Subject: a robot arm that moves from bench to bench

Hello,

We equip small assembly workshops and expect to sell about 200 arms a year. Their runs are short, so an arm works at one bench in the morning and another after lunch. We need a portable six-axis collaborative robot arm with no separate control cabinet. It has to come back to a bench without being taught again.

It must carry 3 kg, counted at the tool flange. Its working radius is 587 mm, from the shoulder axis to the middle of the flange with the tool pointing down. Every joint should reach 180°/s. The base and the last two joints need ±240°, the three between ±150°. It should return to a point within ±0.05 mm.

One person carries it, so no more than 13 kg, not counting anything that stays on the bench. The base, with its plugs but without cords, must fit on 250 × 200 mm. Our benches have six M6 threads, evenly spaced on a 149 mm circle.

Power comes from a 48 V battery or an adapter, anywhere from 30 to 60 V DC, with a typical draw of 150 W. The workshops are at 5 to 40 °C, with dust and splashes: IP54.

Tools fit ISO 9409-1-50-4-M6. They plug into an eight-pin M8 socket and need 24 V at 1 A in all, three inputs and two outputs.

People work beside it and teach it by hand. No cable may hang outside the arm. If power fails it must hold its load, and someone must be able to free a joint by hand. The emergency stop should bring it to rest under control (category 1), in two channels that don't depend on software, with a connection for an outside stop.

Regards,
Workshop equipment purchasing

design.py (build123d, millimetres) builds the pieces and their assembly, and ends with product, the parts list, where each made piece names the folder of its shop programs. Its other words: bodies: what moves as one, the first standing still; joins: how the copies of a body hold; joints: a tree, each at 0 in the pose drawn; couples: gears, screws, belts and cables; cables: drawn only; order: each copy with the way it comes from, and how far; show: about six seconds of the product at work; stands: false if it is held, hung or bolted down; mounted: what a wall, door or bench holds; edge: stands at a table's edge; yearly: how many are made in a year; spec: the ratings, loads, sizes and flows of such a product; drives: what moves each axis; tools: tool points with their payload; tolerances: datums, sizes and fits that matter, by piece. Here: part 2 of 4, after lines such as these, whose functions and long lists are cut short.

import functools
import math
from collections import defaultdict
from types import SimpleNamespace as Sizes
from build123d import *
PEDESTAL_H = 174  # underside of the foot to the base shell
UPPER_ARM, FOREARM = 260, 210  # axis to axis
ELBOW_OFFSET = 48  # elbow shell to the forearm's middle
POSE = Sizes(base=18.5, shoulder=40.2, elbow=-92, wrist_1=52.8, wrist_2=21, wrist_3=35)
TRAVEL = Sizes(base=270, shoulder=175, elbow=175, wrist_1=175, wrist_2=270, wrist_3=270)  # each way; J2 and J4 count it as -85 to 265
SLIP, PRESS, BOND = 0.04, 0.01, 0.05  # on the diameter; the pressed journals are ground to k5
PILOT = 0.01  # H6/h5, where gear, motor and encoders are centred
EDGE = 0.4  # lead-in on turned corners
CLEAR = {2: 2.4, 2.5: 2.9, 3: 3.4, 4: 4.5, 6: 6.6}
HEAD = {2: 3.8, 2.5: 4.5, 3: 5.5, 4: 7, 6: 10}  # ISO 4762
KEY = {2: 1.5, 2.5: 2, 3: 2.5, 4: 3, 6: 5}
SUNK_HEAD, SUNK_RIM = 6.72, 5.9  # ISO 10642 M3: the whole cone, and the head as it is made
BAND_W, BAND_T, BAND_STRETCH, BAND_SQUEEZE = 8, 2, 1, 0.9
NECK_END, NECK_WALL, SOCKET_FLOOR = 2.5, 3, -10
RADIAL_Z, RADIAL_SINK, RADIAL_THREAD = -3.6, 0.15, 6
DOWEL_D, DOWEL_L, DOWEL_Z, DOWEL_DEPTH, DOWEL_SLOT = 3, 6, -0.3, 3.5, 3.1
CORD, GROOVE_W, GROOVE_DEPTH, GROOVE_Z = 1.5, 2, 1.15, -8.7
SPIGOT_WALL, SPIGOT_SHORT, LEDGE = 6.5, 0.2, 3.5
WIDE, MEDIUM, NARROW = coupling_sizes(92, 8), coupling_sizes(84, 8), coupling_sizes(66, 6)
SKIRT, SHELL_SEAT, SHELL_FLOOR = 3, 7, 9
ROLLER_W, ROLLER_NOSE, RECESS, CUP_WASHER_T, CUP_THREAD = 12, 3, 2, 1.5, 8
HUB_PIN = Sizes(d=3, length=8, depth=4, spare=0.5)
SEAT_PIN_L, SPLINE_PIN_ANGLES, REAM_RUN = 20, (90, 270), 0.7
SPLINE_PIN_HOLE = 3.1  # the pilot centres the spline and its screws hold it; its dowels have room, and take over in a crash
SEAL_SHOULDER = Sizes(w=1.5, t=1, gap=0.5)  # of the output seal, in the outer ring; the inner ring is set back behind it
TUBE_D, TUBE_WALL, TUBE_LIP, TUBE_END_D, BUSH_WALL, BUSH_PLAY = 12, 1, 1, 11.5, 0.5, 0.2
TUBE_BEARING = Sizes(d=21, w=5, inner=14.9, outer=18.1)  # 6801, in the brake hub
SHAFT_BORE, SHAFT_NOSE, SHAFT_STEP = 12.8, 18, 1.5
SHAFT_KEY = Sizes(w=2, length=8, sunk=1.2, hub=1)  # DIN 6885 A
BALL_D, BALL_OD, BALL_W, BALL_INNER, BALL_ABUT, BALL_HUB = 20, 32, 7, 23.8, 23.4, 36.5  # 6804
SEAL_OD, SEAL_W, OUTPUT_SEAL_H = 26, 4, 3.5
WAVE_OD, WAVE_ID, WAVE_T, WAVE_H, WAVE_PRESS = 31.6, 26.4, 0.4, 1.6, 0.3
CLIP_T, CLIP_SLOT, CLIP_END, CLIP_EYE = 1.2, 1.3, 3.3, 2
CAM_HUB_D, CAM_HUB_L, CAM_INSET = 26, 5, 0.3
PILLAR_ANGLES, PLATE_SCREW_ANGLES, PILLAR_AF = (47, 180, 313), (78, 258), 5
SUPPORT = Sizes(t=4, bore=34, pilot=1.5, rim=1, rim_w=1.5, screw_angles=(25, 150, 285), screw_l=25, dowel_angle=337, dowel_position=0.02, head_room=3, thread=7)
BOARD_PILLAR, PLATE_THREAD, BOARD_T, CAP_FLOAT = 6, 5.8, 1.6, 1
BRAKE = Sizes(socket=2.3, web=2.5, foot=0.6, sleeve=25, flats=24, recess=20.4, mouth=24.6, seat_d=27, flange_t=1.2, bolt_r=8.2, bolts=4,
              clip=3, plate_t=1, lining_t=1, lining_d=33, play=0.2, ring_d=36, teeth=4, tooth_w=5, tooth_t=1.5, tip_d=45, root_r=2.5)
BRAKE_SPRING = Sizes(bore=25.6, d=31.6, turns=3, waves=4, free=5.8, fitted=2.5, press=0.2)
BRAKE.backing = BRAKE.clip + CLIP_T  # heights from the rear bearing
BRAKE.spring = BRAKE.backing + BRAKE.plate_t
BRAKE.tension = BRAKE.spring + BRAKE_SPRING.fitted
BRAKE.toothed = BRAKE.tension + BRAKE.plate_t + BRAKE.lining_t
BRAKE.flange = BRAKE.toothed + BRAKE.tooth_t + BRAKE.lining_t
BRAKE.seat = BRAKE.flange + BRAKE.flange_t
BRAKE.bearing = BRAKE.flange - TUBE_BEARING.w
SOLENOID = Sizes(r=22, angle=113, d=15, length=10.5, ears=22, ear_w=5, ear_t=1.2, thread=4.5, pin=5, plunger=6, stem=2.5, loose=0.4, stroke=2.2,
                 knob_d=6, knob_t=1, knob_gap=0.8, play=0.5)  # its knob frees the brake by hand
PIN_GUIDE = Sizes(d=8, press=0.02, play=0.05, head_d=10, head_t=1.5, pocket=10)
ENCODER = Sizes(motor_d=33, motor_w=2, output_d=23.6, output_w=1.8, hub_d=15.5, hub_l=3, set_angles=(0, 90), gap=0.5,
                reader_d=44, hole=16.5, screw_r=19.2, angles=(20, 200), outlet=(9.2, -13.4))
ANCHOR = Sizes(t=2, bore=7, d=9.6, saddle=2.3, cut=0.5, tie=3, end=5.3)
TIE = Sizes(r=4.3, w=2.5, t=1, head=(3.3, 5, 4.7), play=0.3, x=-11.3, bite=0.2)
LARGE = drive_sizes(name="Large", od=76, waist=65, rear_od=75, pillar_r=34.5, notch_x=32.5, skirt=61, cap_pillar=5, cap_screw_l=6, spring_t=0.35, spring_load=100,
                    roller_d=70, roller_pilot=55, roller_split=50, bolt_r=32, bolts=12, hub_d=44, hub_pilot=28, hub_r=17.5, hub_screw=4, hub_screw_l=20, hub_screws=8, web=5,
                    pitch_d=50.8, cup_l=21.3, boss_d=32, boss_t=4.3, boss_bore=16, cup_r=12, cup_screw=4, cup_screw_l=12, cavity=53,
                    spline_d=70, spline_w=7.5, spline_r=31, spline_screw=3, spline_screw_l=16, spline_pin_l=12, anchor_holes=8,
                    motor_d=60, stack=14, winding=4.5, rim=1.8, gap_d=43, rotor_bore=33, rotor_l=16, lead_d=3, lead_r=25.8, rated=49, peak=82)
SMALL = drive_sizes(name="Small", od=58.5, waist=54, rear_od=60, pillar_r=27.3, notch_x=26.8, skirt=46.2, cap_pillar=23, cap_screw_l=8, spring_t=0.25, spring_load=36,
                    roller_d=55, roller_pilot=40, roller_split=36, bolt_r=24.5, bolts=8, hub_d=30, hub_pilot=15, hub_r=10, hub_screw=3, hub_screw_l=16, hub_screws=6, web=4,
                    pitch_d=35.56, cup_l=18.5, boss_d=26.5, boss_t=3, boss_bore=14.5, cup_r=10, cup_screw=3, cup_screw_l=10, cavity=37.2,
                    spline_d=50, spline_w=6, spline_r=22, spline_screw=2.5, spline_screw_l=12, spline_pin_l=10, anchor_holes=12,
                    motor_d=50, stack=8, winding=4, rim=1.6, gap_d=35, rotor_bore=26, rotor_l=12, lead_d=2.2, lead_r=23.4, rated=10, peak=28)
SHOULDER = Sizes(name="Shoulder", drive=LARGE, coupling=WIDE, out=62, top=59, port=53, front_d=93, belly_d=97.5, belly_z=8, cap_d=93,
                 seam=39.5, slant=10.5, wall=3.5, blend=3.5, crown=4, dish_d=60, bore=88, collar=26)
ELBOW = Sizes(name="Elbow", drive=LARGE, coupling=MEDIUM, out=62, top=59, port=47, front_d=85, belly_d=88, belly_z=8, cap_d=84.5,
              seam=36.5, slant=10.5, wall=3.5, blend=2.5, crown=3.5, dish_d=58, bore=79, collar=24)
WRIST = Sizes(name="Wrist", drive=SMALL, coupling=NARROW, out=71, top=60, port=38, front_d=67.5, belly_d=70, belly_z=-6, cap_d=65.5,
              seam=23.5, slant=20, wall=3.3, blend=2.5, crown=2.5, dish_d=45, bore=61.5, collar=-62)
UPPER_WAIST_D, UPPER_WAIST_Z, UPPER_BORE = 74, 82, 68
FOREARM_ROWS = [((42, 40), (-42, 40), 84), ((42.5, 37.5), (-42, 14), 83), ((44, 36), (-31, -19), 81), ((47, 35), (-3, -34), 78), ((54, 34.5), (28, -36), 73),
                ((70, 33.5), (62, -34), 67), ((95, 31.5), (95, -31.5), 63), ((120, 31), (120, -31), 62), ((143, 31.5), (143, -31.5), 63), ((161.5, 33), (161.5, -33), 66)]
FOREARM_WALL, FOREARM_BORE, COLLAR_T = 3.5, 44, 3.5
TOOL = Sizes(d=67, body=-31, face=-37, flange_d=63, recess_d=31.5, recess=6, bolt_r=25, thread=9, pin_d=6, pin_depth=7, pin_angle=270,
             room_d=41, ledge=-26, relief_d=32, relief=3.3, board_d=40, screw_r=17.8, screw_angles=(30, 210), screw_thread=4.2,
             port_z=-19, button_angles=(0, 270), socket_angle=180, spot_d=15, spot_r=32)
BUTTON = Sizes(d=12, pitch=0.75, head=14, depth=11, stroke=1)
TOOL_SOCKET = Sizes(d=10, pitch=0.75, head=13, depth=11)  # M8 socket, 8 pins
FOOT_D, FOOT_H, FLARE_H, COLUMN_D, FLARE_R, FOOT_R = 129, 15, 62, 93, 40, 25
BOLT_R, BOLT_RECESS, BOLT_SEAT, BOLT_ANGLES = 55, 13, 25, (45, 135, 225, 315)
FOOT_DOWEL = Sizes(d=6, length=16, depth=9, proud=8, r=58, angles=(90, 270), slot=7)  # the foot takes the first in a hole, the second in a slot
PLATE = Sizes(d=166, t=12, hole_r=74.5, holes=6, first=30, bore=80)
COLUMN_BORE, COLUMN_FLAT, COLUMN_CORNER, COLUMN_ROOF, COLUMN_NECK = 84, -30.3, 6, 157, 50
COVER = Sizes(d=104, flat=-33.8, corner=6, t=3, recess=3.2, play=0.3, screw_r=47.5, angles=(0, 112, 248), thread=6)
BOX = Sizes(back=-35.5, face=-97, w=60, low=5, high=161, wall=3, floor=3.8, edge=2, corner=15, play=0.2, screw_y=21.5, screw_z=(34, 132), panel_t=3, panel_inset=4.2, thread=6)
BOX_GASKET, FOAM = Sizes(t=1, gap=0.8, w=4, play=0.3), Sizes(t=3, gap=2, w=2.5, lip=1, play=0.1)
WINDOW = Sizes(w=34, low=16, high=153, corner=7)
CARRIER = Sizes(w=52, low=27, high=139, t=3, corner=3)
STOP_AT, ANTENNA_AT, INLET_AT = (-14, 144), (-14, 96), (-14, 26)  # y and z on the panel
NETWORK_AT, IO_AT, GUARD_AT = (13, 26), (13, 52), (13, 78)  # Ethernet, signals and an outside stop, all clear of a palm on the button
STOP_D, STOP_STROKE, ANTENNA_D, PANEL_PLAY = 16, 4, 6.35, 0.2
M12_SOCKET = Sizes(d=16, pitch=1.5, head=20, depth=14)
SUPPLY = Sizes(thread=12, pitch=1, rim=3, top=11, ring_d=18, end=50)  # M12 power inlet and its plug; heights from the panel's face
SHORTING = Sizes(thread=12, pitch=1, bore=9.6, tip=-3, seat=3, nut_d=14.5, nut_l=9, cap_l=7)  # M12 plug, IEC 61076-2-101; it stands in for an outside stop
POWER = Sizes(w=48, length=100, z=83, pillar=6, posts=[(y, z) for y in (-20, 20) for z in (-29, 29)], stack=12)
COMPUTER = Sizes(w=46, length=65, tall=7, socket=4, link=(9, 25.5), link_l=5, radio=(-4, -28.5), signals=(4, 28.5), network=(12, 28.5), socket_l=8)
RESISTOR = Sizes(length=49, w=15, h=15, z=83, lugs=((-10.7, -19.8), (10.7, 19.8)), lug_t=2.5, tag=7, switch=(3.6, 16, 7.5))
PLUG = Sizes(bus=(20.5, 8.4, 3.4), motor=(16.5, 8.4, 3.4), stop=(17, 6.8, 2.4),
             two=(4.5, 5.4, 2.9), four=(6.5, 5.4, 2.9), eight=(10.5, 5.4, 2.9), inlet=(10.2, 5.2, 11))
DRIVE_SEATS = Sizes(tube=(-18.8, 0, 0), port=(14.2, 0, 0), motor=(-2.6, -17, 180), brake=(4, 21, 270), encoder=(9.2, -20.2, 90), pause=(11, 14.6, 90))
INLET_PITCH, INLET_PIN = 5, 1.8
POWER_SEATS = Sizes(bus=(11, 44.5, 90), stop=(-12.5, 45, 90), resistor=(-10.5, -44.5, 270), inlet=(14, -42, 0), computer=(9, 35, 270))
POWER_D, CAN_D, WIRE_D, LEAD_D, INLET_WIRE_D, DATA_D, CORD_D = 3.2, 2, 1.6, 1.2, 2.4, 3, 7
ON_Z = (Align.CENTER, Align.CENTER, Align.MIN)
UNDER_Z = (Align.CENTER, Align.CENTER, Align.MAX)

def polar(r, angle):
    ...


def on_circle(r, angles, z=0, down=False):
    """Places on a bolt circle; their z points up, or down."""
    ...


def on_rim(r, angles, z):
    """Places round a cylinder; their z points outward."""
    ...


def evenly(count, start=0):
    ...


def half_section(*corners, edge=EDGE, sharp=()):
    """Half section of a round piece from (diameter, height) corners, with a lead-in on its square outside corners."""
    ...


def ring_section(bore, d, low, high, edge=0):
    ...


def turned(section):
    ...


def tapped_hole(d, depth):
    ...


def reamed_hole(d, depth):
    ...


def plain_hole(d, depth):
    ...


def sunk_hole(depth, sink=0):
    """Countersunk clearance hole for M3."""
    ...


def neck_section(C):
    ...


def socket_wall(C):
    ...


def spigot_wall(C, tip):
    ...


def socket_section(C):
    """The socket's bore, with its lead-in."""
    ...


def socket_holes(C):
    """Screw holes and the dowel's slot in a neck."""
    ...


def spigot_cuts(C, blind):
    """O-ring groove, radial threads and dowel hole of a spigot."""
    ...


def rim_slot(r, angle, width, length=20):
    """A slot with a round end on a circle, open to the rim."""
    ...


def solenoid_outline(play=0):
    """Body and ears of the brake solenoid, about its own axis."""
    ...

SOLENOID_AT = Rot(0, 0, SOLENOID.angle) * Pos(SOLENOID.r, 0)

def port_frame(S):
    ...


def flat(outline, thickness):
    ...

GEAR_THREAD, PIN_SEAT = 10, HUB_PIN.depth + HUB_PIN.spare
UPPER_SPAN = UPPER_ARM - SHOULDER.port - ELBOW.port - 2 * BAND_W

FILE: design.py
UPPER_FAR = Location(Plane((0, 0, UPPER_SPAN), x_dir=(1, 0, 0), z_dir=(0, 0, -1)))


def upper_arm_section():
    low, high, tip = NECK_END, UPPER_SPAN - NECK_END, SOCKET_FLOOR + SPIGOT_SHORT
    with BuildSketch(Plane.XZ) as section:
        with BuildLine():
            waist = ThreePointArc((WIDE.d / 2, low), (UPPER_WAIST_D / 2, UPPER_WAIST_Z), (MEDIUM.d / 2, high))
            near, far = ([(d / 2, z) for d, z in spigot_wall(C, tip)] for C in (WIDE, MEDIUM))
            Polyline(waist @ 1, *[(r, UPPER_SPAN - z) for r, z in reversed(far)], (MEDIUM.hollow / 2, UPPER_SPAN - tip), (MEDIUM.hollow / 2, high - 2),
                     (UPPER_BORE / 2, high - 8), (UPPER_BORE / 2, tip), *near, waist @ 0)
        make_face()
        ends = section.vertices().group_by(Axis.Y)
        chamfer(ends[0] + ends[-1], EDGE)
    return section.sketch


def make_upper_arm():
    with BuildPart() as arm:
        revolve(upper_arm_section(), Axis.Z)
        add(spigot_cuts(WIDE, blind=False), mode=Mode.SUBTRACT)
        with Locations(UPPER_FAR):
            add(spigot_cuts(MEDIUM, blind=False), mode=Mode.SUBTRACT)
    return arm.part


FOREARM_SOCKET = Pos(0, 0, ELBOW_OFFSET)
FOREARM_SPIGOT = Location(Plane((FOREARM - WRIST.port - BAND_W, 0, 0), x_dir=(0, 0, 1), z_dir=(-1, 0, 0)))


@functools.cache
def forearm_body(wall=0):
    """One loft from the elbow's neck round the dome to the wrist; with a wall, the room inside."""
    sections = []
    for inner, outer, width in FOREARM_ROWS:
        a, b = Vector(inner[0], 0, inner[1]), Vector(outer[0], 0, outer[1])
        across = (a - b).normalized()
        plane = Plane((a + b) / 2, x_dir=across, z_dir=across.cross(Vector(0, 1, 0)))
        sections.append(Face(Wire([plane * Edge.make_ellipse(max((a - b).length, width + 0.001) / 2 - wall, width / 2 - wall)])))
    with BuildPart() as body:
        loft(sections)
    return body.part


def collar(bore, d, low):
    """What narrows a cored room to a coupling's bore."""
    return turned(half_section((bore, NECK_END), (bore, low), (d, low - (d - bore) / 2), (d, NECK_END), edge=0))


def forearm_room(past=1):
    """The cored room, which runs out at both couplings."""
    wrist_end = FOREARM_SPIGOT * Pos(0, 0, NECK_END) * Rot(180, 0, 0)
    with BuildPart() as room:
        add(forearm_body(FOREARM_WALL))
        with Locations(FOREARM_SOCKET):
            add(collar(MEDIUM.passage, MEDIUM.d, SOCKET_FLOOR - COLLAR_T), mode=Mode.SUBTRACT)
            add(turned(ring_section(0, MEDIUM.passage, -BAND_W, NECK_END + past)))
        with Locations(wrist_end):
            add(collar(FOREARM_BORE, NARROW.d, -COLLAR_T), mode=Mode.SUBTRACT)
            add(turned(ring_section(0, FOREARM_BORE, 0, NECK_END - SOCKET_FLOOR + past)))
    return room.part


def make_forearm():
    tip = SOCKET_FLOOR + SPIGOT_SHORT
    with BuildPart() as arm:
        add(forearm_body())
        with Locations(FOREARM_SOCKET):
            add(turned(neck_section(MEDIUM)))
        with Locations(FOREARM_SPIGOT):
            add(turned(half_section((0, tip), *spigot_wall(NARROW, tip), (0, NECK_END), sharp=[(NARROW.spigot, NECK_END)])))
        add(forearm_room(), mode=Mode.SUBTRACT)
        with Locations(FOREARM_SOCKET):
            add(turned(socket_section(MEDIUM)), mode=Mode.SUBTRACT)
            add(socket_holes(MEDIUM), mode=Mode.SUBTRACT)
        with Locations(FOREARM_SPIGOT):
            add(spigot_cuts(NARROW, blind=False), mode=Mode.SUBTRACT)
    return arm.part


def tool_end_section():
    T, C, floor = TOOL, NARROW, TOOL.ledge - TOOL.relief
    return half_section((T.recess_d, T.face), (T.flange_d - 0.02, T.face), (T.flange_d - 0.02, T.body), (T.d, T.body), (T.d, -BAND_W), (C.neck, -BAND_W), (C.neck, NECK_END),
                        (C.bore, NECK_END), *socket_wall(C), (T.room_d, SOCKET_FLOOR), (T.room_d, T.ledge), (T.relief_d, T.ledge), (T.relief_d, floor), (0, floor),
                        (0, T.face + T.recess), (T.recess_d, T.face + T.recess))


def make_tool_end():
    T = TOOL
    with BuildPart() as end:
        revolve(tool_end_section(), Axis.Z)
        add(socket_holes(NARROW), mode=Mode.SUBTRACT)
        with Locations(*on_circle(T.bolt_r, evenly(4, 45), T.face, down=True)):
            add(tapped_hole(6, T.thread), mode=Mode.SUBTRACT)
        with Locations(*on_circle(T.bolt_r, [T.pin_angle], T.face, down=True)):
            add(reamed_hole(T.pin_d, T.pin_depth), mode=Mode.SUBTRACT)
        with Locations(*on_circle(T.screw_r, T.screw_angles, T.ledge)):
            add(tapped_hole(2, T.screw_thread), mode=Mode.SUBTRACT)
        for angles, fitting in ((T.button_angles, BUTTON), ([T.socket_angle], TOOL_SOCKET)):
            with Locations(*on_rim(T.spot_r, angles, T.port_z)):
                Cylinder(T.spot_d / 2, 3, align=ON_Z, mode=Mode.SUBTRACT)
                add(plain_hole(fitting.d, T.spot_r - T.room_d / 2 + 1.5), mode=Mode.SUBTRACT)
    return end.part


# ================================================================ pedestal, box, panel, carrier and cover
PEDESTAL_SOCKET = Pos(0, 0, PEDESTAL_H)
BOX_MID, BOX_H, BOX_FRONT = (BOX.low + BOX.high) / 2, BOX.high - BOX.low, BOX.face + BOX.panel_t
BOX_SCREWS = [(side * BOX.screw_y, z) for side in (-1, 1) for z in BOX.screw_z]
PANEL_SCREWS = [(side * (BOX.w / 2 - BOX.panel_inset), z) for side in (-1, 1) for z in (BOX.low + BOX.panel_inset, BOX.high - BOX.panel_inset)]
PANEL_HOLES = [(STOP_AT, STOP_D), (ANTENNA_AT, ANTENNA_D), *[(at, M12_SOCKET.d) for at in (INLET_AT, NETWORK_AT, IO_AT, GUARD_AT)]]
CARRIER_X, BOX_DEPTH = BOX.back - BOX.floor, BOX.back - BOX_FRONT


def facing_out(x, y=0, z=0):
    """A place in the box whose z points out through the panel and whose y points up."""
    return Location(Plane((x, y, z), x_dir=(0, -1, 0), z_dir=(-1, 0, 0)))


def pedestal_section():
    top = PEDESTAL_H - BAND_W
    with BuildSketch(Plane.XZ) as section:
        Polygon((0, 0), (FOOT_D / 2, 0), (FOOT_D / 2, FOOT_H), (COLUMN_D / 2, FLARE_H), (COLUMN_D / 2, top), (WIDE.neck / 2, top), (WIDE.neck / 2, PEDESTAL_H + NECK_END),
                (0, PEDESTAL_H + NECK_END), align=None)
        fillet([v for v in section.vertices() if abs(v.Y - FOOT_H) < 1e-6], FOOT_R)
        fillet([v for v in section.vertices() if abs(v.Y - FLARE_H) < 1e-6], FLARE_R)
        chamfer([row.sort_by(Axis.X)[-1] for row in (section.vertices().group_by(Axis.Y)[k] for k in (0, -1))], EDGE)
    return section.sketch


def flatted_circle(d, flat, corner):
    with BuildSketch() as outline:
        Circle(d / 2)
        with Locations((flat, 0)):
            Rectangle(d, d, align=(Align.MAX, Align.CENTER), mode=Mode.SUBTRACT)
        fillet(outline.vertices().group_by(Axis.X)[0], corner)
    return outline.sketch


def column_outline(wider=0):
    return flatted_circle(COLUMN_BORE + 2 * wider, COLUMN_FLAT - wider, COLUMN_CORNER + wider)


def pedestal_room(past=1):
    with BuildPart() as room:
        extrude(Pos(0, 0, -past) * column_outline(), COLUMN_ROOF + past)
        fillet(room.edges().group_by(Axis.Z)[-1], COLUMN_CORNER - 2)
        revolve(ring_section(0, COLUMN_NECK, COLUMN_ROOF - COLUMN_CORNER, PEDESTAL_H + NECK_END + past), Axis.Z)
    return room.part


def window_outline():
    with BuildSketch() as outline:
        with Locations((0, (WINDOW.low + WINDOW.high) / 2)):
            RectangleRounded(WINDOW.w, WINDOW.high - WINDOW.low, WINDOW.corner)
    return outline.sketch


def foot_slot():
    with BuildSketch() as slot:
        with PolarLocations(FOOT_DOWEL.r, 1, FOOT_DOWEL.angles[1]):
            SlotOverall(FOOT_DOWEL.slot, FOOT_DOWEL.d)
    return slot.sketch


def make_pedestal():
    with BuildPart() as pedestal:
        revolve(pedestal_section(), Axis.Z)
        add(pedestal_room(), mode=Mode.SUBTRACT)
        with Locations(PEDESTAL_SOCKET):
            add(turned(socket_section(WIDE)), mode=Mode.SUBTRACT)
            add(socket_holes(WIDE), mode=Mode.SUBTRACT)
        with Locations((BOX.back, 0, 0)):  # seat of the side box
            Box(FOOT_D, BOX.w + 2 * BOX.play, BOX.high + BOX.play, align=(Align.MAX, Align.CENTER, Align.MIN), mode=Mode.SUBTRACT)
        extrude(facing_out(BOX.back) * window_outline(), BOX.back - COLUMN_FLAT - 1, mode=Mode.SUBTRACT)
        with Locations(*[facing_out(BOX.back, y, z) for y, z in BOX_SCREWS]):
            add(plain_hole(4, COLUMN_FLAT - BOX.back + 1), mode=Mode.SUBTRACT)
        with Locations(*on_circle(BOLT_R, BOLT_ANGLES, BOLT_SEAT)):
            Cylinder(BOLT_RECESS / 2, FLARE_H, align=ON_Z, mode=Mode.SUBTRACT)
            add(plain_hole(CLEAR[6], BOLT_SEAT), mode=Mode.SUBTRACT)
        with Locations(*on_circle(FOOT_DOWEL.r, FOOT_DOWEL.angles[:1], down=True)):
            add(reamed_hole(FOOT_DOWEL.d, FOOT_DOWEL.depth), mode=Mode.SUBTRACT)
        extrude(foot_slot(), FOOT_DOWEL.depth, mode=Mode.SUBTRACT)
        extrude(flatted_circle(COVER.d, COVER.flat, COVER.corner), COVER.recess, mode=Mode.SUBTRACT)
        extrude(column_outline(FOAM.w), COVER.recess + FOAM.gap, mode=Mode.SUBTRACT)
        with Locations(*on_circle(COVER.screw_r, COVER.angles, COVER.recess, down=True)):
            add(tapped_hole(3, COVER.thread), mode=Mode.SUBTRACT)
    return pedestal.part


def plate_outline():
    with BuildSketch() as outline:
        Circle(PLATE.d / 2)
        Circle(PLATE.bore / 2, mode=Mode.SUBTRACT)
    return outline.sketch


def make_mounting_plate():
    with BuildPart() as plate:
        extrude(plate_outline(), -PLATE.t)
        with PolarLocations(PLATE.hole_r, PLATE.holes, PLATE.first):
            Hole(CLEAR[6] / 2)
        with Locations(*on_circle(BOLT_R, BOLT_ANGLES)):
            Hole(6 / 2)
        with Locations(*on_circle(FOOT_DOWEL.r, FOOT_DOWEL.angles)):
            add(reamed_hole(FOOT_DOWEL.d, FOOT_DOWEL.length - FOOT_DOWEL.proud), mode=Mode.SUBTRACT)
    return plate.part


def cover_outline():
    return flatted_circle(COVER.d - 2 * COVER.play, COVER.flat + COVER.play, COVER.corner)


def make_bottom_cover():
    with BuildPart() as cover:
        extrude(cover_outline(), COVER.t)
        with Locations(*on_circle(COVER.screw_r, COVER.angles, down=True)):
            add(sunk_hole(COVER.t), mode=Mode.SUBTRACT)
    return cover.part


def box_outline(inset=0, corner=BOX.edge):
    with BuildSketch() as outline:
        with Locations((0, BOX_MID)):
            RectangleRounded(BOX.w - 2 * inset, BOX_H - 2 * inset, corner)
    return outline.sketch


def room_outline(inset=BOX.wall):
    return box_outline(inset, BOX.corner + BOX.wall - inset)


def make_side_box():
    """Box, carrier and panel lie on their backs: z points out through the panel, y up."""
    with BuildPart() as box:
        extrude(box_outline(BOX_GASKET.w), BOX_GASKET.gap)
        extrude(Pos(0, 0, BOX_GASKET.gap) * box_outline(), BOX_DEPTH - BOX_GASKET.gap)
        extrude(Pos(0, 0, BOX.floor) * room_outline(), BOX_DEPTH, mode=Mode.SUBTRACT)
        extrude(Pos(0, 0, BOX_DEPTH) * room_outline(FOAM.lip), -FOAM.gap, mode=Mode.SUBTRACT)
        extrude(window_outline(), BOX.floor, mode=Mode.SUBTRACT)
        with Locations(*[(-y, z, BOX.floor) for y, z in BOX_SCREWS]):
            add(plain_hole(CLEAR[4], BOX.floor), mode=Mode.SUBTRACT)
        with Locations(*[(-y, z, BOX_DEPTH) for y, z in PANEL_SCREWS]):
            add(tapped_hole(3, BOX.thread), mode=Mode.SUBTRACT)
    return box.part


def panel_outline():
    with BuildSketch() as outline:
        add(box_outline())
        for (y, z), d in PANEL_HOLES:
            with Locations((-y, z)):
                Circle((d + PANEL_PLAY) / 2, mode=Mode.SUBTRACT)
    return outline.sketch


def make_panel():
    with BuildPart() as panel:
        extrude(panel_outline(), BOX.panel_t)
        with Locations(*[(-y, z, BOX.panel_t) for y, z in PANEL_SCREWS]):
            add(sunk_hole(BOX.panel_t), mode=Mode.SUBTRACT)
    return panel.part


def sealing_outline(outside, inside):
    with BuildSketch() as outline:
        add(outside)
        add(inside, mode=Mode.SUBTRACT)
    return outline.sketch


def box_gasket_outline():
    return sealing_outline(box_outline(), box_outline(BOX_GASKET.w - BOX_GASKET.play))


def panel_gasket_outline():
    return sealing_outline(room_outline(FOAM.lip + FOAM.play), room_outline(FOAM.lip + FOAM.play + FOAM.w))


def cover_gasket_outline():
    return sealing_outline(column_outline(FOAM.w - FOAM.play), column_outline(-FOAM.play))


def make_box_gasket():
    return flat(box_gasket_outline(), BOX_GASKET.t)


def make_panel_gasket():
    return flat(panel_gasket_outline(), FOAM.t)


def make_cover_gasket():
    return flat(cover_gasket_outline(), FOAM.t)


CARRIER_THREADS = [(x, POWER.z + y) for x, y in POWER.posts] + [(x, RESISTOR.z + y) for x, y in RESISTOR.lugs]


def carrier_outline():
    with BuildSketch() as outline:
        with Locations((0, (CARRIER.low + CARRIER.high) / 2)):
            RectangleRounded(CARRIER.w, CARRIER.high - CARRIER.low, CARRIER.corner)
        with Locations(*[(-y, z) for y, z in BOX_SCREWS]):
            Circle(CLEAR[4] / 2, mode=Mode.SUBTRACT)
    return outline.sketch


def make_carrier_plate():
    with BuildPart() as plate:
        extrude(carrier_outline(), CARRIER.t)
        with Locations(*CARRIER_THREADS):
            Hole(2.5 / 2)
    return plate.part


# ================================================================ circuit boards
def drive_board_outline(D):
    with BuildSketch() as outline:
        Circle(D.rear_od / 2)
        with Locations((-1.5, 0)):  # harness from the centre tube
            RectangleRounded(14, 11, 4, mode=Mode.SUBTRACT)
        with Locations((TIE.x, 0)), GridLocations(0, 2 * TIE.r + TIE.t + TIE.play, 1, 2):  # its tie
            RectangleRounded(TIE.w + 4 * TIE.play, TIE.t + TIE.play, 0.5, mode=Mode.SUBTRACT)
        with Locations((19.2, 0)):  # harness from the port
            RectangleRounded(30, 10, 2, align=(Align.MIN, Align.CENTER), mode=Mode.SUBTRACT)
        with Locations((-7.6, DRIVE_SEATS.motor[1])):  # motor lead, open to the edge
            RectangleRounded(40, 4.5, 2, align=(Align.MAX, Align.CENTER), mode=Mode.SUBTRACT)
        with Locations((ENCODER.outlet[0], ENCODER.outlet[1] - 0.8)):  # the encoder lead's plug passes this window
            RectangleRounded(PLUG.eight[0] + 1, PLUG.eight[2] + 1.5, 1, mode=Mode.SUBTRACT)
        if D is SMALL:
            add(rim_slot(SOLENOID.r, SOLENOID.angle, SOLENOID.d + 2 * SOLENOID.play), mode=Mode.SUBTRACT)
        else:
            with Locations(SOLENOID_AT):
                Circle(SOLENOID.d / 2 + SOLENOID.play, mode=Mode.SUBTRACT)
    return outline.sketch


def drive_board(D):
    with BuildPart() as board:
        extrude(drive_board_outline(D), BOARD_T)
        with Locations(*[polar(D.pillar_r, a) for a in PILLAR_ANGLES]):
            Hole(2.7 / 2)
    return board.part


def make_large_drive_board():
    return drive_board(LARGE)


def make_small_drive_board():
    return drive_board(SMALL)


def power_board_outline():
    with BuildSketch() as outline:
        RectangleRounded(POWER.w, POWER.length, 2)
    return outline.sketch


def make_power_board():
    with BuildPart() as board:
        extrude(power_board_outline(), BOARD_T)
        with Locations(*POWER.posts):
            Hole(2.7 / 2)
        with Locations(POWER_SEATS.inlet[:2]), GridLocations(INLET_PITCH, 0, 2, 1):  # pins of the XT30 plug
            Hole(INLET_PIN / 2)
    return board.part


def tool_board_outline():
    with BuildSketch() as outline:
        Circle(TOOL.board_d / 2)
    return outline.sketch


def make_tool_board():
    with BuildPart() as board:
        extrude(tool_board_outline(), BOARD_T)
        with Locations(*[polar(TOOL.screw_r, a) for a in TOOL.screw_angles]):
            Hole(2.2 / 2)
    return board.part


# ================================================================ bought pieces of the cartridges
def roller_outer_ring(D):
    track, mid, seal = D.roller_split + 0.5, SHELL_SEAT + ROLLER_W / 2, D.hub_d + 2 * OUTPUT_SEAL_H
    shoulder, back = seal - 2 * SEAL_SHOULDER.w, SHELL_SEAT + SEAL_SHOULDER.t
    with BuildPart() as ring:
        revolve(half_section((seal, SHELL_SEAT - ROLLER_NOSE), (D.roller_pilot - SLIP, SHELL_SEAT - ROLLER_NOSE), (D.roller_pilot - SLIP, SHELL_SEAT), (D.roller_d, SHELL_SEAT),
                             (D.roller_d, D.cup), (track, D.cup), (track, mid + 2.5), (track + 5, mid), (track, mid - 2.5), (track, back), (shoulder, back),
                             (shoulder, SHELL_SEAT), (seal, SHELL_SEAT), sharp=[(track + 5, mid), (shoulder, back), (shoulder, SHELL_SEAT)]), Axis.Z)
        with PolarLocations(D.bolt_r, D.bolts):
            Hole(CLEAR[3] / 2)
        with Locations(*on_circle(D.bolt_r, D.seat_angles)):
            Hole(HUB_PIN.d / 2)
    return ring.part


def roller_inner_ring(D):
    track, mid, bore, lip = D.roller_split - 0.3, SHELL_SEAT + ROLLER_W / 2, TUBE_D + BOND, SHELL_SEAT + RECESS
    relief = SHELL_SEAT + SEAL_SHOULDER.t + SEAL_SHOULDER.gap
    with BuildPart() as ring:  # the row of crossed rollers is drawn as one ridge
        revolve(half_section((D.hub_pilot, SHELL_SEAT), (D.hub_d, SHELL_SEAT), (D.hub_d, relief), (track, relief),
                             (track, mid - 2.8), (track + 5.6, mid), (track, mid + 2.8), (track, D.cup), (D.boss_bore - PILOT, D.cup),
                             (D.boss_bore - PILOT, D.cup + RECESS), (bore, D.cup + RECESS), (bore, lip + TUBE_LIP), (TUBE_D - 2 * TUBE_WALL, lip + TUBE_LIP),
                             (TUBE_D - 2 * TUBE_WALL, lip), (D.hub_pilot, lip), edge=0), Axis.Z)
        with Locations(*on_circle(D.hub_r, D.hub_angles)):
            Hole(D.hub_screw / 2)
        if D.cup_r != D.hub_r:  # in a small hub, cup and flange share the tapped holes
            with Locations(*on_circle(D.cup_r, D.hub_angles, D.cup)):
                add(plain_hole(D.cup_screw, CUP_THREAD), mode=Mode.SUBTRACT)
        with Locations(*on_circle(D.cup_r, D.pin_angles, D.cup)):
            add(plain_hole(HUB_PIN.d, D.cup - D.cup_pin + HUB_PIN.spare), mode=Mode.SUBTRACT)
        with Locations(*on_circle(D.hub_r, D.pin_angles, SHELL_SEAT, down=True)):
            add(plain_hole(HUB_PIN.d, PIN_SEAT), mode=Mode.SUBTRACT)
    return ring.part


def circular_spline(D):
    with BuildPart() as ring:  # the fine teeth are drawn as smooth faces
        revolve(ring_section(1.002 * D.pitch_d, D.spline_d, D.spline, D.case, EDGE), Axis.Z)
        with PolarLocations(D.spline_r, D.bolts, 180 / D.bolts):
            Hole(CLEAR[D.spline_screw] / 2)
        with Locations(*on_circle(D.spline_r, SPLINE_PIN_ANGLES)):
            Hole(SPLINE_PIN_HOLE / 2)
    return ring.part


def flexspline(D):
    d, wall, low = 0.993 * D.pitch_d, 0.6, D.cup
    with BuildPart() as cup:
        revolve(half_section((D.boss_bore, low), (D.boss_d, low), (D.boss_d, low + 0.5), (d - 4, low + 0.5), (d, low + 2.5), (d, D.case - CAM_INSET), (d - 2 * wall, D.case - CAM_INSET),
                             (d - 2 * wall, low + 2.8), (d - 4.6, low + 0.5 + wall), (D.boss_d, low + 0.5 + wall), (D.boss_d, low + D.boss_t), (D.boss_bore, low + D.boss_t), edge=0), Axis.Z)
        with Locations(*on_circle(D.cup_r, D.hub_angles)):
            Hole(CLEAR[D.cup_screw] / 2)
        with Locations(*on_circle(D.cup_r, D.pin_angles)):
            Hole(HUB_PIN.d / 2)
    return cup.part


def wave_generator(D):
    d, low, high = 0.993 * D.pitch_d - 1.4, D.spline + CAM_INSET, D.case - CAM_INSET
    with BuildPart() as cam:
        revolve(half_section((SHAFT_NOSE, D.cam_hub), (CAM_HUB_D, D.cam_hub), (CAM_HUB_D, low), (d, low), (d, high), (SHAFT_NOSE, high)), Axis.Z)
        for z in (low, high - 1.5):  # gap between the races of the thin bearing
            revolve(ring_section(d - 6.5, d - 2.5, z, z + 1.5), Axis.Z, mode=Mode.SUBTRACT)
        Box(SHAFT_NOSE / 2 + SHAFT_KEY.hub, SHAFT_KEY.w, D.case, align=(Align.MIN, Align.CENTER, Align.MIN), mode=Mode.SUBTRACT)  # keyway
    return cam.part

def stator_stack(D):
    with BuildPart() as stack:
        revolve(ring_section(D.gap_d, D.motor_d, D.stator, D.stator + D.stack), Axis.Z)
        with Locations((0, 0, D.stator)), PolarLocations(D.gap_d / 2, 18):
            Box(2.4, 1.2, D.stack, align=ON_Z, mode=Mode.SUBTRACT)
    return stack.part


def stator_windings(D):
    with BuildPart() as windings:
        for z in (D.stator - D.winding, D.stator + D.stack):
            revolve(ring_section(D.gap_d + 2.6, D.motor_d - 2 * D.rim, z, z + D.winding, 0.9), Axis.Z)
    return windings.part


def rotor(D):
    d = D.gap_d - 1.2
    with BuildPart() as ring:
        revolve(ring_section(D.rotor_bore, d, D.rotor, D.rotor + D.rotor_l), Axis.Z)
        with Locations((0, 0, D.rotor)), PolarLocations(d / 2, 20):  # between the magnets
            Box(4, 0.5, D.rotor_l, align=ON_Z, mode=Mode.SUBTRACT)
    return ring.part


def lip_seal(shaft_d, bore, width):
    h = bore - shaft_d
    return turned(half_section((shaft_d + 0.3 * h, 0), (bore, 0), (bore, width), (bore - 0.25 * h, width), (bore - 0.25 * h, 0.3 * width), (shaft_d + 0.45 * h, 0.3 * width),
                               (shaft_d + 0.4 * h, 0.9 * width), (shaft_d + 0.15 * h, 0.9 * width), (shaft_d, 0.7 * width), (shaft_d, 0.6 * width), edge=0))


def shielded_ring(inner, outer, d, w):
    """A ball bearing's outer ring with its seals."""
    return turned(half_section((inner + 0.1, 0.3), (outer, 0.3), (outer, 0), (d, 0), (d, w), (outer, w), (outer, w - 0.3), (inner + 0.1, w - 0.3), edge=0))


def make_bearing_inner_ring():
    return turned(ring_section(BALL_D, BALL_INNER, 0, BALL_W))


def make_bearing_outer_ring():
    return shielded_ring(BALL_INNER, 28.2, BALL_OD, BALL_W)


def make_tube_bearing_inner_ring():
    return turned(ring_section(TUBE_D, TUBE_BEARING.inner, 0, TUBE_BEARING.w))


def make_tube_bearing_outer_ring():
    return shielded_ring(TUBE_BEARING.inner, TUBE_BEARING.outer, TUBE_BEARING.d, TUBE_BEARING.w)


def spring_washer(bore, d, t, height, waves):
    wave = (height - t) / 2
    rims = [Edge.make_spline([(*polar(r, a), wave + wave * math.cos(math.radians(waves * a))) for a in evenly(12 * waves)], periodic=True) for r in (bore / 2, d / 2)]
    with BuildPart() as washer:
        extrude(Face.make_surface_from_curves(*rims), amount=t, dir=(0, 0, 1))
    return washer.part


def make_wave_washer():
    return spring_washer(WAVE_ID, WAVE_OD, WAVE_T, WAVE_H + WAVE_PRESS, 3)


def brake_spring(D):
    """Turns that lie crest to crest, drawn as closed rings."""
    S, weld = BRAKE_SPRING, 0.05
    rise = (S.fitted + S.press - weld) / S.turns
    with BuildPart() as spring:
        for k in range(S.turns):
            inset = 0.2 * (k % 2)
            with Locations(Pos(0, 0, k * rise - S.press / 2) * Rot(0, 0, k * 180 / S.waves)):
                add(spring_washer(S.bore + inset, S.d - inset, D.spring_t, rise + weld, S.waves))
    return spring.part


def circlip(size):
    r, eye = size.groove / 2, size.gap / 2 + CLIP_EYE
    with BuildPart() as clip:
        with BuildSketch():
            with Locations((0, 0.2 * size.back)):
                Circle(r + 0.8 * size.back)
            with Locations((0, -0.6 * r)):
                Rectangle(size.gap + 4 * CLIP_EYE, r, align=(Align.CENTER, Align.MAX))
            Circle(r + size.lug, mode=Mode.INTERSECT)
            Circle(r, mode=Mode.SUBTRACT)
            Rectangle(size.gap, 2 * r, align=(Align.CENTER, Align.MAX), mode=Mode.SUBTRACT)
            with Locations((0, -math.sqrt((r + size.lug - CLIP_EYE) ** 2 - eye**2))), GridLocations(2 * eye, 0, 2, 1):
                Circle(CLIP_EYE / 2, mode=Mode.SUBTRACT)
        extrude(amount=CLIP_T)
    return clip.part


def make_key():
    with BuildPart() as key:
        with BuildSketch():
            SlotOverall(SHAFT_KEY.length, SHAFT_KEY.w)
        extrude(amount=SHAFT_KEY.w)
    return key.part


def in_saddle(bundle):
    return polar((ANCHOR.bore - bundle.d) / 2, bundle.saddle)


def on_tongue(bundle):
    return bundle.d / 2, bundle.lane


def cable_tie(seat, wires, head):
    """Drawn tight round its seat and into the wires, with its tail cut off; head is the side of its lock."""
    with BuildSketch() as held:
        add(seat)
        for at, d in wires:
            with Locations(at):
                Circle(d / 2 - TIE.bite)
        make_hull()
    (x, y), d = wires[0]
    with BuildPart() as tie:
        with BuildSketch():
            offset(held.sketch, TIE.t)
            add(held.sketch, mode=Mode.SUBTRACT)
        extrude(amount=TIE.w / 2, both=True)
        with BuildSketch():
            with Locations((x + head * (d + TIE.head[0]) / 2, y)):
                RectangleRounded(TIE.head[0] - TIE.t / 2, TIE.head[1], 1)
        extrude(amount=TIE.head[2] / 2, both=True)
    return tie.part


def anchor_tie(*bundles):
    with BuildSketch() as saddle:
        Circle(TIE.r)
        split(bisect_by=Plane.YZ.offset(ANCHOR.saddle))
    return cable_tie(saddle.sketch, [(in_saddle(B), B.d) for B in bundles], -1)


def board_tie(*bundles):
    with BuildSketch() as tongue:
        Rectangle(BOARD_T, 2 * TIE.r, align=(Align.MAX, Align.CENTER))
    return cable_tie(tongue.sketch, [(on_tongue(B), B.d) for B in bundles], 1)


def o_ring(mean_d):
    with BuildPart() as ring:
        Torus(mean_d / 2, CORD / 2)
    return ring.part


def make_solenoid():
    """Its ears clock it, and its recess sits over the guide's head."""
    S, G = SOLENOID, PIN_GUIDE
    with BuildPart() as body:
        Cylinder(S.d / 2, S.length, align=ON_Z)
        chamfer(body.edges().group_by(Axis.Z)[-1], 0.3)
        extrude(solenoid_outline(), S.ear_t)
        for d, depth in ((G.head_d + 0.1, G.head_t + 0.1), (S.pin + S.loose, S.plunger + 0.1), (S.stem + S.loose, S.length)):
            Cylinder(d / 2, depth, align=ON_Z, mode=Mode.SUBTRACT)
        with GridLocations(0, S.ears, 1, 2):
            Hole(2.2 / 2)
    return body.part


def make_brake_pin():
    """Drawn pulled in, as when the arm is powered. Its stem runs out at the back, where the knob is lifted with the cap off."""
    S = SOLENOID
    knob = S.length + S.stroke + S.knob_gap
    return turned(half_section((0, -SUPPORT.t), (S.pin, -SUPPORT.t), (S.pin, S.plunger), (S.stem, S.plunger), (S.stem, knob), (S.knob_d, knob), (S.knob_d, knob + S.knob_t),
                               (0, knob + S.knob_t), edge=0.3))


def make_motor_encoder_ring():
    return turned(ring_section(BRAKE.seat_d, ENCODER.motor_d, BRAKE.seat, BRAKE.seat + ENCODER.motor_w, 0.2))


SET_SCREW_SEATS = on_rim(ENCODER.hub_d / 2, ENCODER.set_angles, ENCODER.hub_l / 2)


def make_output_encoder_ring():
    """The magnet ring comes on a hub with two set screws, so that the cartridge can be opened."""
    E, bore = ENCODER, TUBE_END_D + PILOT
    with BuildPart() as ring:
        revolve(half_section((bore, -E.output_w), (E.output_d, -E.output_w), (E.output_d, 0), (E.hub_d, 0), (E.hub_d, E.hub_l), (bore, E.hub_l), edge=0), Axis.Z)
        with Locations(*SET_SCREW_SEATS):
            add(plain_hole(2, 3), mode=Mode.SUBTRACT)
    return ring.part


def make_encoder_reader():
    with BuildPart() as reader:
        with BuildSketch():
            Circle(ENCODER.reader_d / 2)
            Circle(ENCODER.hole / 2, mode=Mode.SUBTRACT)
            add(SOLENOID_AT * solenoid_outline(SOLENOID.play), mode=Mode.SUBTRACT)
            with Locations(*on_circle(ENCODER.screw_r, ENCODER.angles)):
                Circle(2.2 / 2, mode=Mode.SUBTRACT)
        extrude(amount=BOARD_T)
    return reader.part


def plug(size):
    """A latching socket with its keyed plug; the mouth faces +x."""
    width, depth, height = size
    with BuildPart() as part:
        Box(depth, width, height, align=ON_Z)
        with Locations((depth / 2 - 1.5, 0, height)):
            Box(0.3, width, 0.6, mode=Mode.SUBTRACT)  # where plug and socket meet
        with Locations((depth / 2 - 2, 0, height)):
            Box(3.5, width / 3, 0.6, align=ON_Z)  # latch and key
    return part.part


def make_inlet_plug():
    """An upright XT30 pair; its one flat end keys it."""
    width, depth, height = PLUG.inlet
    with BuildPart() as part:
        Box(width, depth, height, align=ON_Z)
        chamfer(part.edges().filter_by(Axis.Z).group_by(Axis.X)[-1], 1.5)
    return part.part


# ================================================================ bought fittings of the box and the wrist
def nut(across, thread, thick):
    with BuildPart() as part:
        with BuildSketch():
            RegularPolygon(across / 2, 6, major_radius=False)
            Circle(thread / 2, mode=Mode.SUBTRACT)
        extrude(amount=thick)
    return part.part


def make_stop_body():
    with BuildPart() as body:
        revolve(half_section((0, -9.5), (STOP_D, -9.5), (STOP_D, 0), (20, 0), (20, 5), (13.4, 5), (13.4, 0), (0, 0)), Axis.Z)
    return body.part


def make_stop_head():
    with BuildPart() as head:
        with Locations((0, 0, 13)):
            Cylinder(15, 14, align=ON_Z)
        fillet(head.edges().group_by(Axis.Z)[-1], 6)
        fillet(head.edges().group_by(Axis.Z)[0], 1.5)
        with Locations((0, 0, 4)):
            Cylinder(6.6, 10, align=ON_Z)
    return head.part


def make_stop_contacts():
    with BuildPart() as contacts:
        with Locations((0, 0, -9.5)):
            Box(18, 18, 6, align=UNDER_Z)
        fillet(contacts.edges().filter_by(Axis.Z), 2)
        with Locations((0, 0, -15.5)), GridLocations(8.8, 0, 2, 1):
            Box(8.5, 17.8, 12.5, align=UNDER_Z)
        with Locations((0, 0, -28)), GridLocations(8.8, 13.3, 2, 2):
            Box(2.8, 0.5, 6, align=UNDER_Z)
    return contacts.part


def make_inlet():
    """Sealed M12 power inlet; its flange bears on the panel's face, and its contact pins are left undrawn."""
    S, M, bore = SUPPLY, M12_SOCKET, SUPPLY.thread - 3
    return turned(half_section((0, -M.depth), (M.d, -M.depth), (M.d, 0), (M.head, 0), (M.head, S.rim), (S.thread, S.rim), (S.thread, S.top), (bore, S.top), (bore, 1), (0, 1)))


def make_supply_plug():
    """M12 plug with its screwed ring, moulded on its cord; a longer one would stand further into the arm's way."""
    S = SUPPLY
    insert, top, low = S.thread - 3.3, S.top + 0.2, S.rim + 0.5
    with BuildPart() as body:
        revolve(half_section((0, 1), (insert, 1), (insert, top), (S.thread, top), (S.thread, low), (S.ring_d, low), (S.ring_d, 15), (16, 15), (16, S.end - 11), (12, S.end - 7),
                             (12, S.end), (CORD_D, S.end), (CORD_D, S.end - 6), (0, S.end - 6)), Axis.Z)
        with Locations((0, 0, low + 1)), PolarLocations(S.ring_d / 2, 18):
            Box(0.7, 0.9, 9, align=ON_Z, mode=Mode.SUBTRACT)
    return body.part


def make_antenna():
    """Stub antenna on its RP-SMA bulkhead."""
    return turned(half_section((0, -10), (ANTENNA_D, -10), (ANTENNA_D, 0), (9, 0), (9, 8), (6, 9), (6, 20), (9, 21), (9, 25), (6, 26), (5, 34), (0, 35)))


def round_socket(size, mouth, pins):
    """Sealed M8 or M12 socket; its flange bears on z = 0."""
    thread, head, depth = size.d, size.head, size.depth
    with BuildPart() as socket:
        revolve(half_section((0, -depth), (thread, -depth), (thread, 0), (head, 0), (head, 3), (mouth, 3), (mouth, -4), (mouth - 2.6, -4), (mouth - 2.6, 2.5), (0, 2.5), edge=0.3), Axis.Z)
        with Locations((0, 0, 2.5)), PolarLocations(mouth / 2 - 2.2, pins):
            Hole(0.35, depth=4)
    return socket.part


def make_shorting_plug():
    """It bridges both channels inside; its contact pins are left undrawn."""
    S, grip = SHORTING, SHORTING.seat + SHORTING.nut_l
    with BuildPart() as body:
        revolve(half_section((0, S.seat), (S.bore, S.seat), (S.bore, S.tip), (S.thread, S.tip), (S.thread, S.seat), (S.nut_d, S.seat), (S.nut_d, grip), (S.thread, grip),
                             (S.thread, grip + S.cap_l), (0, grip + S.cap_l)), Axis.Z)
        with Locations((0, 0, S.seat + 1)), PolarLocations(S.nut_d / 2, 18):
            Box(0.7, 0.9, S.nut_l - 2, align=ON_Z, mode=Mode.SUBTRACT)
    return body.part


def button_body(size):
    d, head, depth, bore = size.d, size.head, size.depth, size.d - 3.5
    with BuildPart() as body:
        revolve(half_section((0, -depth), (d, -depth), (d, 0), (head, 0), (head, 0.7), (head - 1.6, 1.5), (bore, 1.5), (bore, -3), (0, -3), edge=0), Axis.Z)
        with Locations((0, 0, -depth)), GridLocations(0, 2, 1, 2):
            Box(1.6, 0.4, 2, align=UNDER_Z)
    return body.part


def button_face(d):
    return turned(ring_section(0, d - 3.6, BUTTON.stroke - 3, 1.8, 0.3))


def make_computer():
    with BuildPart() as module:
        with BuildSketch():
            RectangleRounded(COMPUTER.w, COMPUTER.length, 3)
            with Locations(*POWER.posts):
                Circle(2.7 / 2, mode=Mode.SUBTRACT)
        extrude(amount=BOARD_T)
        with Locations((0, 0, BOARD_T)):
            Box(16, 34, COMPUTER.tall, align=ON_Z)  # processor under its heat sink
            with Locations(COMPUTER.radio, COMPUTER.signals, COMPUTER.network):
                Box(7, COMPUTER.socket_l, COMPUTER.socket, align=ON_Z)  # their mouths face the module's ends
        with Locations(COMPUTER.link):
            Box(COMPUTER.link_l, PLUG.eight[0], COMPUTER.socket, align=UNDER_Z)  # supply, CAN and stop signals
        with Locations((0, 0, BOARD_T + 2)), GridLocations(3, 0, 5, 1):
            Box(1.6, 34, COMPUTER.tall, align=ON_Z, mode=Mode.SUBTRACT)
    return module.part


def make_resistor():
    R = RESISTOR
    with BuildPart() as resistor:
        Box(R.w, R.length, R.h, align=ON_Z)
        chamfer(resistor.edges().filter_by(Axis.Y).group_by(Axis.Z)[-1], 3)
        with Locations(*[(-x, y) for x, y in R.lugs]):
            Box(7, 8, R.lug_t, align=ON_Z)
            Cylinder(2.6, R.h, align=ON_Z, mode=Mode.SUBTRACT)
            Cylinder(2.6, R.lug_t, align=ON_Z)
            Hole(CLEAR[2.5] / 2)
        with Locations((0, 0, R.h / 2)):
            Cylinder(1, R.length + 2 * R.tag, rotation=(90, 0, 0))
        with Locations((R.w / 2, 0, R.h / 2)):
            Box(*R.switch, align=(Align.MIN, Align.CENTER, Align.CENTER))  # thermal switch
    return resistor.part


# ================================================================ fasteners
def screw(section, top, key, socket):
    with BuildPart() as part:
        revolve(section, Axis.Z)
        with BuildSketch(Plane.XY.offset(top)):
            RegularPolygon(key / 2, 6, major_radius=False)
        extrude(amount=-socket, mode=Mode.SUBTRACT)
    return part.part


def shank(d, length):
    return (0, -length), (0.76 * d, -length), (d, 0.12 * d - length)


def cap_screw(d, length):
    return screw(half_section(*shank(d, length), (d, 0), (HEAD[d], 0), (HEAD[d], 0.9 * d), (HEAD[d] - 0.16 * d, d), (0, d), edge=0), d, KEY[d], 0.55 * d)


def sunk_screw(length):
    return screw(half_section(*shank(3, length), (3, 1.5 - SUNK_HEAD / 2), (SUNK_RIM, (SUNK_RIM - SUNK_HEAD) / 2), (SUNK_RIM, 0), (0, 0), edge=0), 0, 2, 1.3)


def make_set_screw():
    return screw(half_section(*shank(2, 2), (2, 0), (0, 0), edge=0), 0, 0.9, 0.8)


def dowel(d, length):
    return turned(ring_section(0, d, 0, length, 0.3))


PILLARS = {"Board pillar": (BOARD_PILLAR, 6), "Short cap pillar": (LARGE.cap_pillar, 5), "Long cap pillar": (SMALL.cap_pillar, 5),
           "Power board pillar": (POWER.pillar, 3), "Computer pillar": (POWER.stack, 5)}  # M2.5: length, stud


def pillar_thread(length):
    return min(length - 0.8, 6)


def pillar(name):
    length, stud = PILLARS[name]
    with BuildPart() as part:
        with BuildSketch():
            RegularPolygon(PILLAR_AF / 2, 6, major_radius=False, rotation=30)
        extrude(amount=length)
        Cylinder(2.5 / 2, stud, align=UNDER_Z)
        with Locations((0, 0, length)):
            Hole(2.5 / 2, depth=pillar_thread(length))
    return part.part


# ================================================================ where the joints stand
def next_shell(output, S):
    """The shell whose port takes this output."""
    return output * port_frame(S).inverse()


def output_end(shell_frame, S):
    return shell_frame * Pos(0, 0, -S.out)


def joint(name, S, on, moves, zero, shell_frame=None, output=None):
    """A joint module that stands at zero in mid travel. Given its output, the shell swings on it; given its shell, the output turns.
    The anchor is clocked so that the harness lies untwisted in mid travel."""
    key = name.replace(" ", "_")
    pose, travel = getattr(POSE, key), getattr(TRAVEL, key)
    if output is None:
        case = output_end(shell_frame, S)
        output, housing, driven, sense = case * Rot(0, 0, zero + pose), on, moves, 1
    else:
        case, housing, driven, sense = output * Rot(0, 0, zero + pose), moves, on, -1
    shell_frame = case * Pos(0, 0, S.out)
    return Sizes(name=name, S=S, D=S.drive, on=on, moves=moves, housing=housing, driven=driven, case=case, shell=shell_frame, output=output,
                 anchor=output * Rot(0, 0, -sense * zero), twist=sense * pose, port=shell_frame * port_frame(S), range=[-travel - pose, travel - pose])


J1 = joint("base", SHOULDER, "pedestal", "turret", 90, output=PEDESTAL_SOCKET)
J2 = joint("shoulder", SHOULDER, "turret", "upper arm", 180, output=J1.port)
J3 = joint("elbow", ELBOW, "upper arm", "forearm", 180, next_shell(J2.port * UPPER_FAR, ELBOW))
FOREARM_FRAME = J3.output * FOREARM_SOCKET.inverse()
J4 = joint("wrist 1", WRIST, "forearm", "wrist", 180, next_shell(FOREARM_FRAME * FOREARM_SPIGOT, WRIST))
J5 = joint("wrist 2", WRIST, "wrist", "hand", -90, next_shell(J4.output, WRIST))
J6 = joint("wrist 3", WRIST, "hand", "tool", 0, next_shell(J5.output, WRIST))
JOINTS = [J1, J2, J3, J4, J5, J6]

# ================================================================ copies, joins and the order of assembly
places, bodies, joins, order, joints, couples, drives = defaultdict(list), {"pedestal": []}, [], [], [], [], []
UP, DOWN, ON_PLATE = (0, 0, 1), (0, 0, -1), Pos(0, 0, PLATE.t)


def spot(frame, *point):
    return [round(v, 3) for v in (ON_PLATE * frame * Pos(*point)).position]


def way(frame, direction=UP):
    return [round(v, 6) for v in ((frame * Pos(direction)).position - frame.position).normalized()]


def put(piece, body, frame, *spots):
    """Adds copies of a piece to a body, and gives their names."""
    names = []
    for at in spots or [Location()]:
        places[piece].append(ON_PLATE * frame * at)
        names.append(f"{piece}-{len(places[piece])}")
    bodies.setdefault(body, []).extend(names)
    return names


def fit(names, frame, direction=UP, travel=30):
    return {"put": names, "from": way(frame, direction), "travel": travel}


def opened(names):
    """A rubber ring or circlip is stretched over its seat."""
    return {"put": names, "in_place": "opened"}


def group(name, first, *steps):
    order.append({"group": name, "steps": [{"put": first}, *steps]})
    return ["@" + name]


def join(first, second, how):
    joins.extend([a, second[0], how] for a in first)


def slide(name, on, frame, stroke, fixed, moving):
    """The plunger of a bought switch or solenoid."""
    joints.append({"name": name, "type": "slide", "on": on, "moves": name, "at": spot(frame, 0, 0, 0), "axis": way(frame, DOWN), "range": [0, stroke],
                   "holds_by": [fixed[0], moving[0]]})


def seat_frame(board, seat):
    x, y, turn = seat
    return board * Pos(x, y, BOARD_T) * Rot(0, 0, turn)


def board_with_plugs(name, piece, body, frame, seats, plugs):
    board, steps = put(piece, body, frame), []
    for seat, plug_name in plugs.items():
        soldered = put(plug_name, body, seat_frame(frame, getattr(seats, seat)))
        join(soldered, board, "solder")
        steps.append(fit(soldered, frame, UP, 15))
    return group(name, board, *steps)


def screw_name(d, length, sunk=False):
    return f"{'Countersunk' if sunk else 'Cap'} screw M{d}x{length}"


def screws(d, length, body, frame, spots, sunk=False):
    """Puts parallel screws, and gives their step."""
    return fit(put(screw_name(d, length, sunk), body, frame, *spots), frame * spots[0], UP, length + 5)


def spigot_fittings(name, spigot, body, frame):
    """The dowel that clocks a spigot, and its O-ring."""
    C = COUPLINGS[name]
    seat = frame * on_rim(C.spigot / 2 - DOWEL_DEPTH, [0], DOWEL_Z)[0]
    pin = put("Dowel", body, seat)
    join(pin, spigot, "press")
    return [fit(pin, seat, UP, 10), opened(put(f"{name} O-ring", body, frame * Pos(0, 0, GROOVE_Z + GROOVE_W / 2)))]


def couple(name, socket, body, frame, link=False):
    """Screws a spigot into its socket, and draws the band over the screws."""
    C = COUPLINGS[name]
    order.extend(screws(3, 8, body, frame, [at], sunk=True) for at in on_rim(C.neck / 2 - RADIAL_SINK, C.angles, RADIAL_Z))
    ring = put(f"{name} link band" if link else f"{name} band", body, frame * Pos(0, 0, -BAND_W - (0 if link else BAND_SQUEEZE)))
    join(ring, socket, "press")  # stretched over the neck
    order.append(opened(ring))


COUPLINGS = {S.name: S.coupling for S in (SHOULDER, ELBOW, WRIST)}
DRIVE_PLUGS = dict(tube="Bus plug", port="Bus plug", motor="Motor plug", brake="Two-pin plug", encoder="Eight-pin plug")
BRAKE_SPRINGS = {"Large": "Brake spring", "Small": "Light brake spring"}
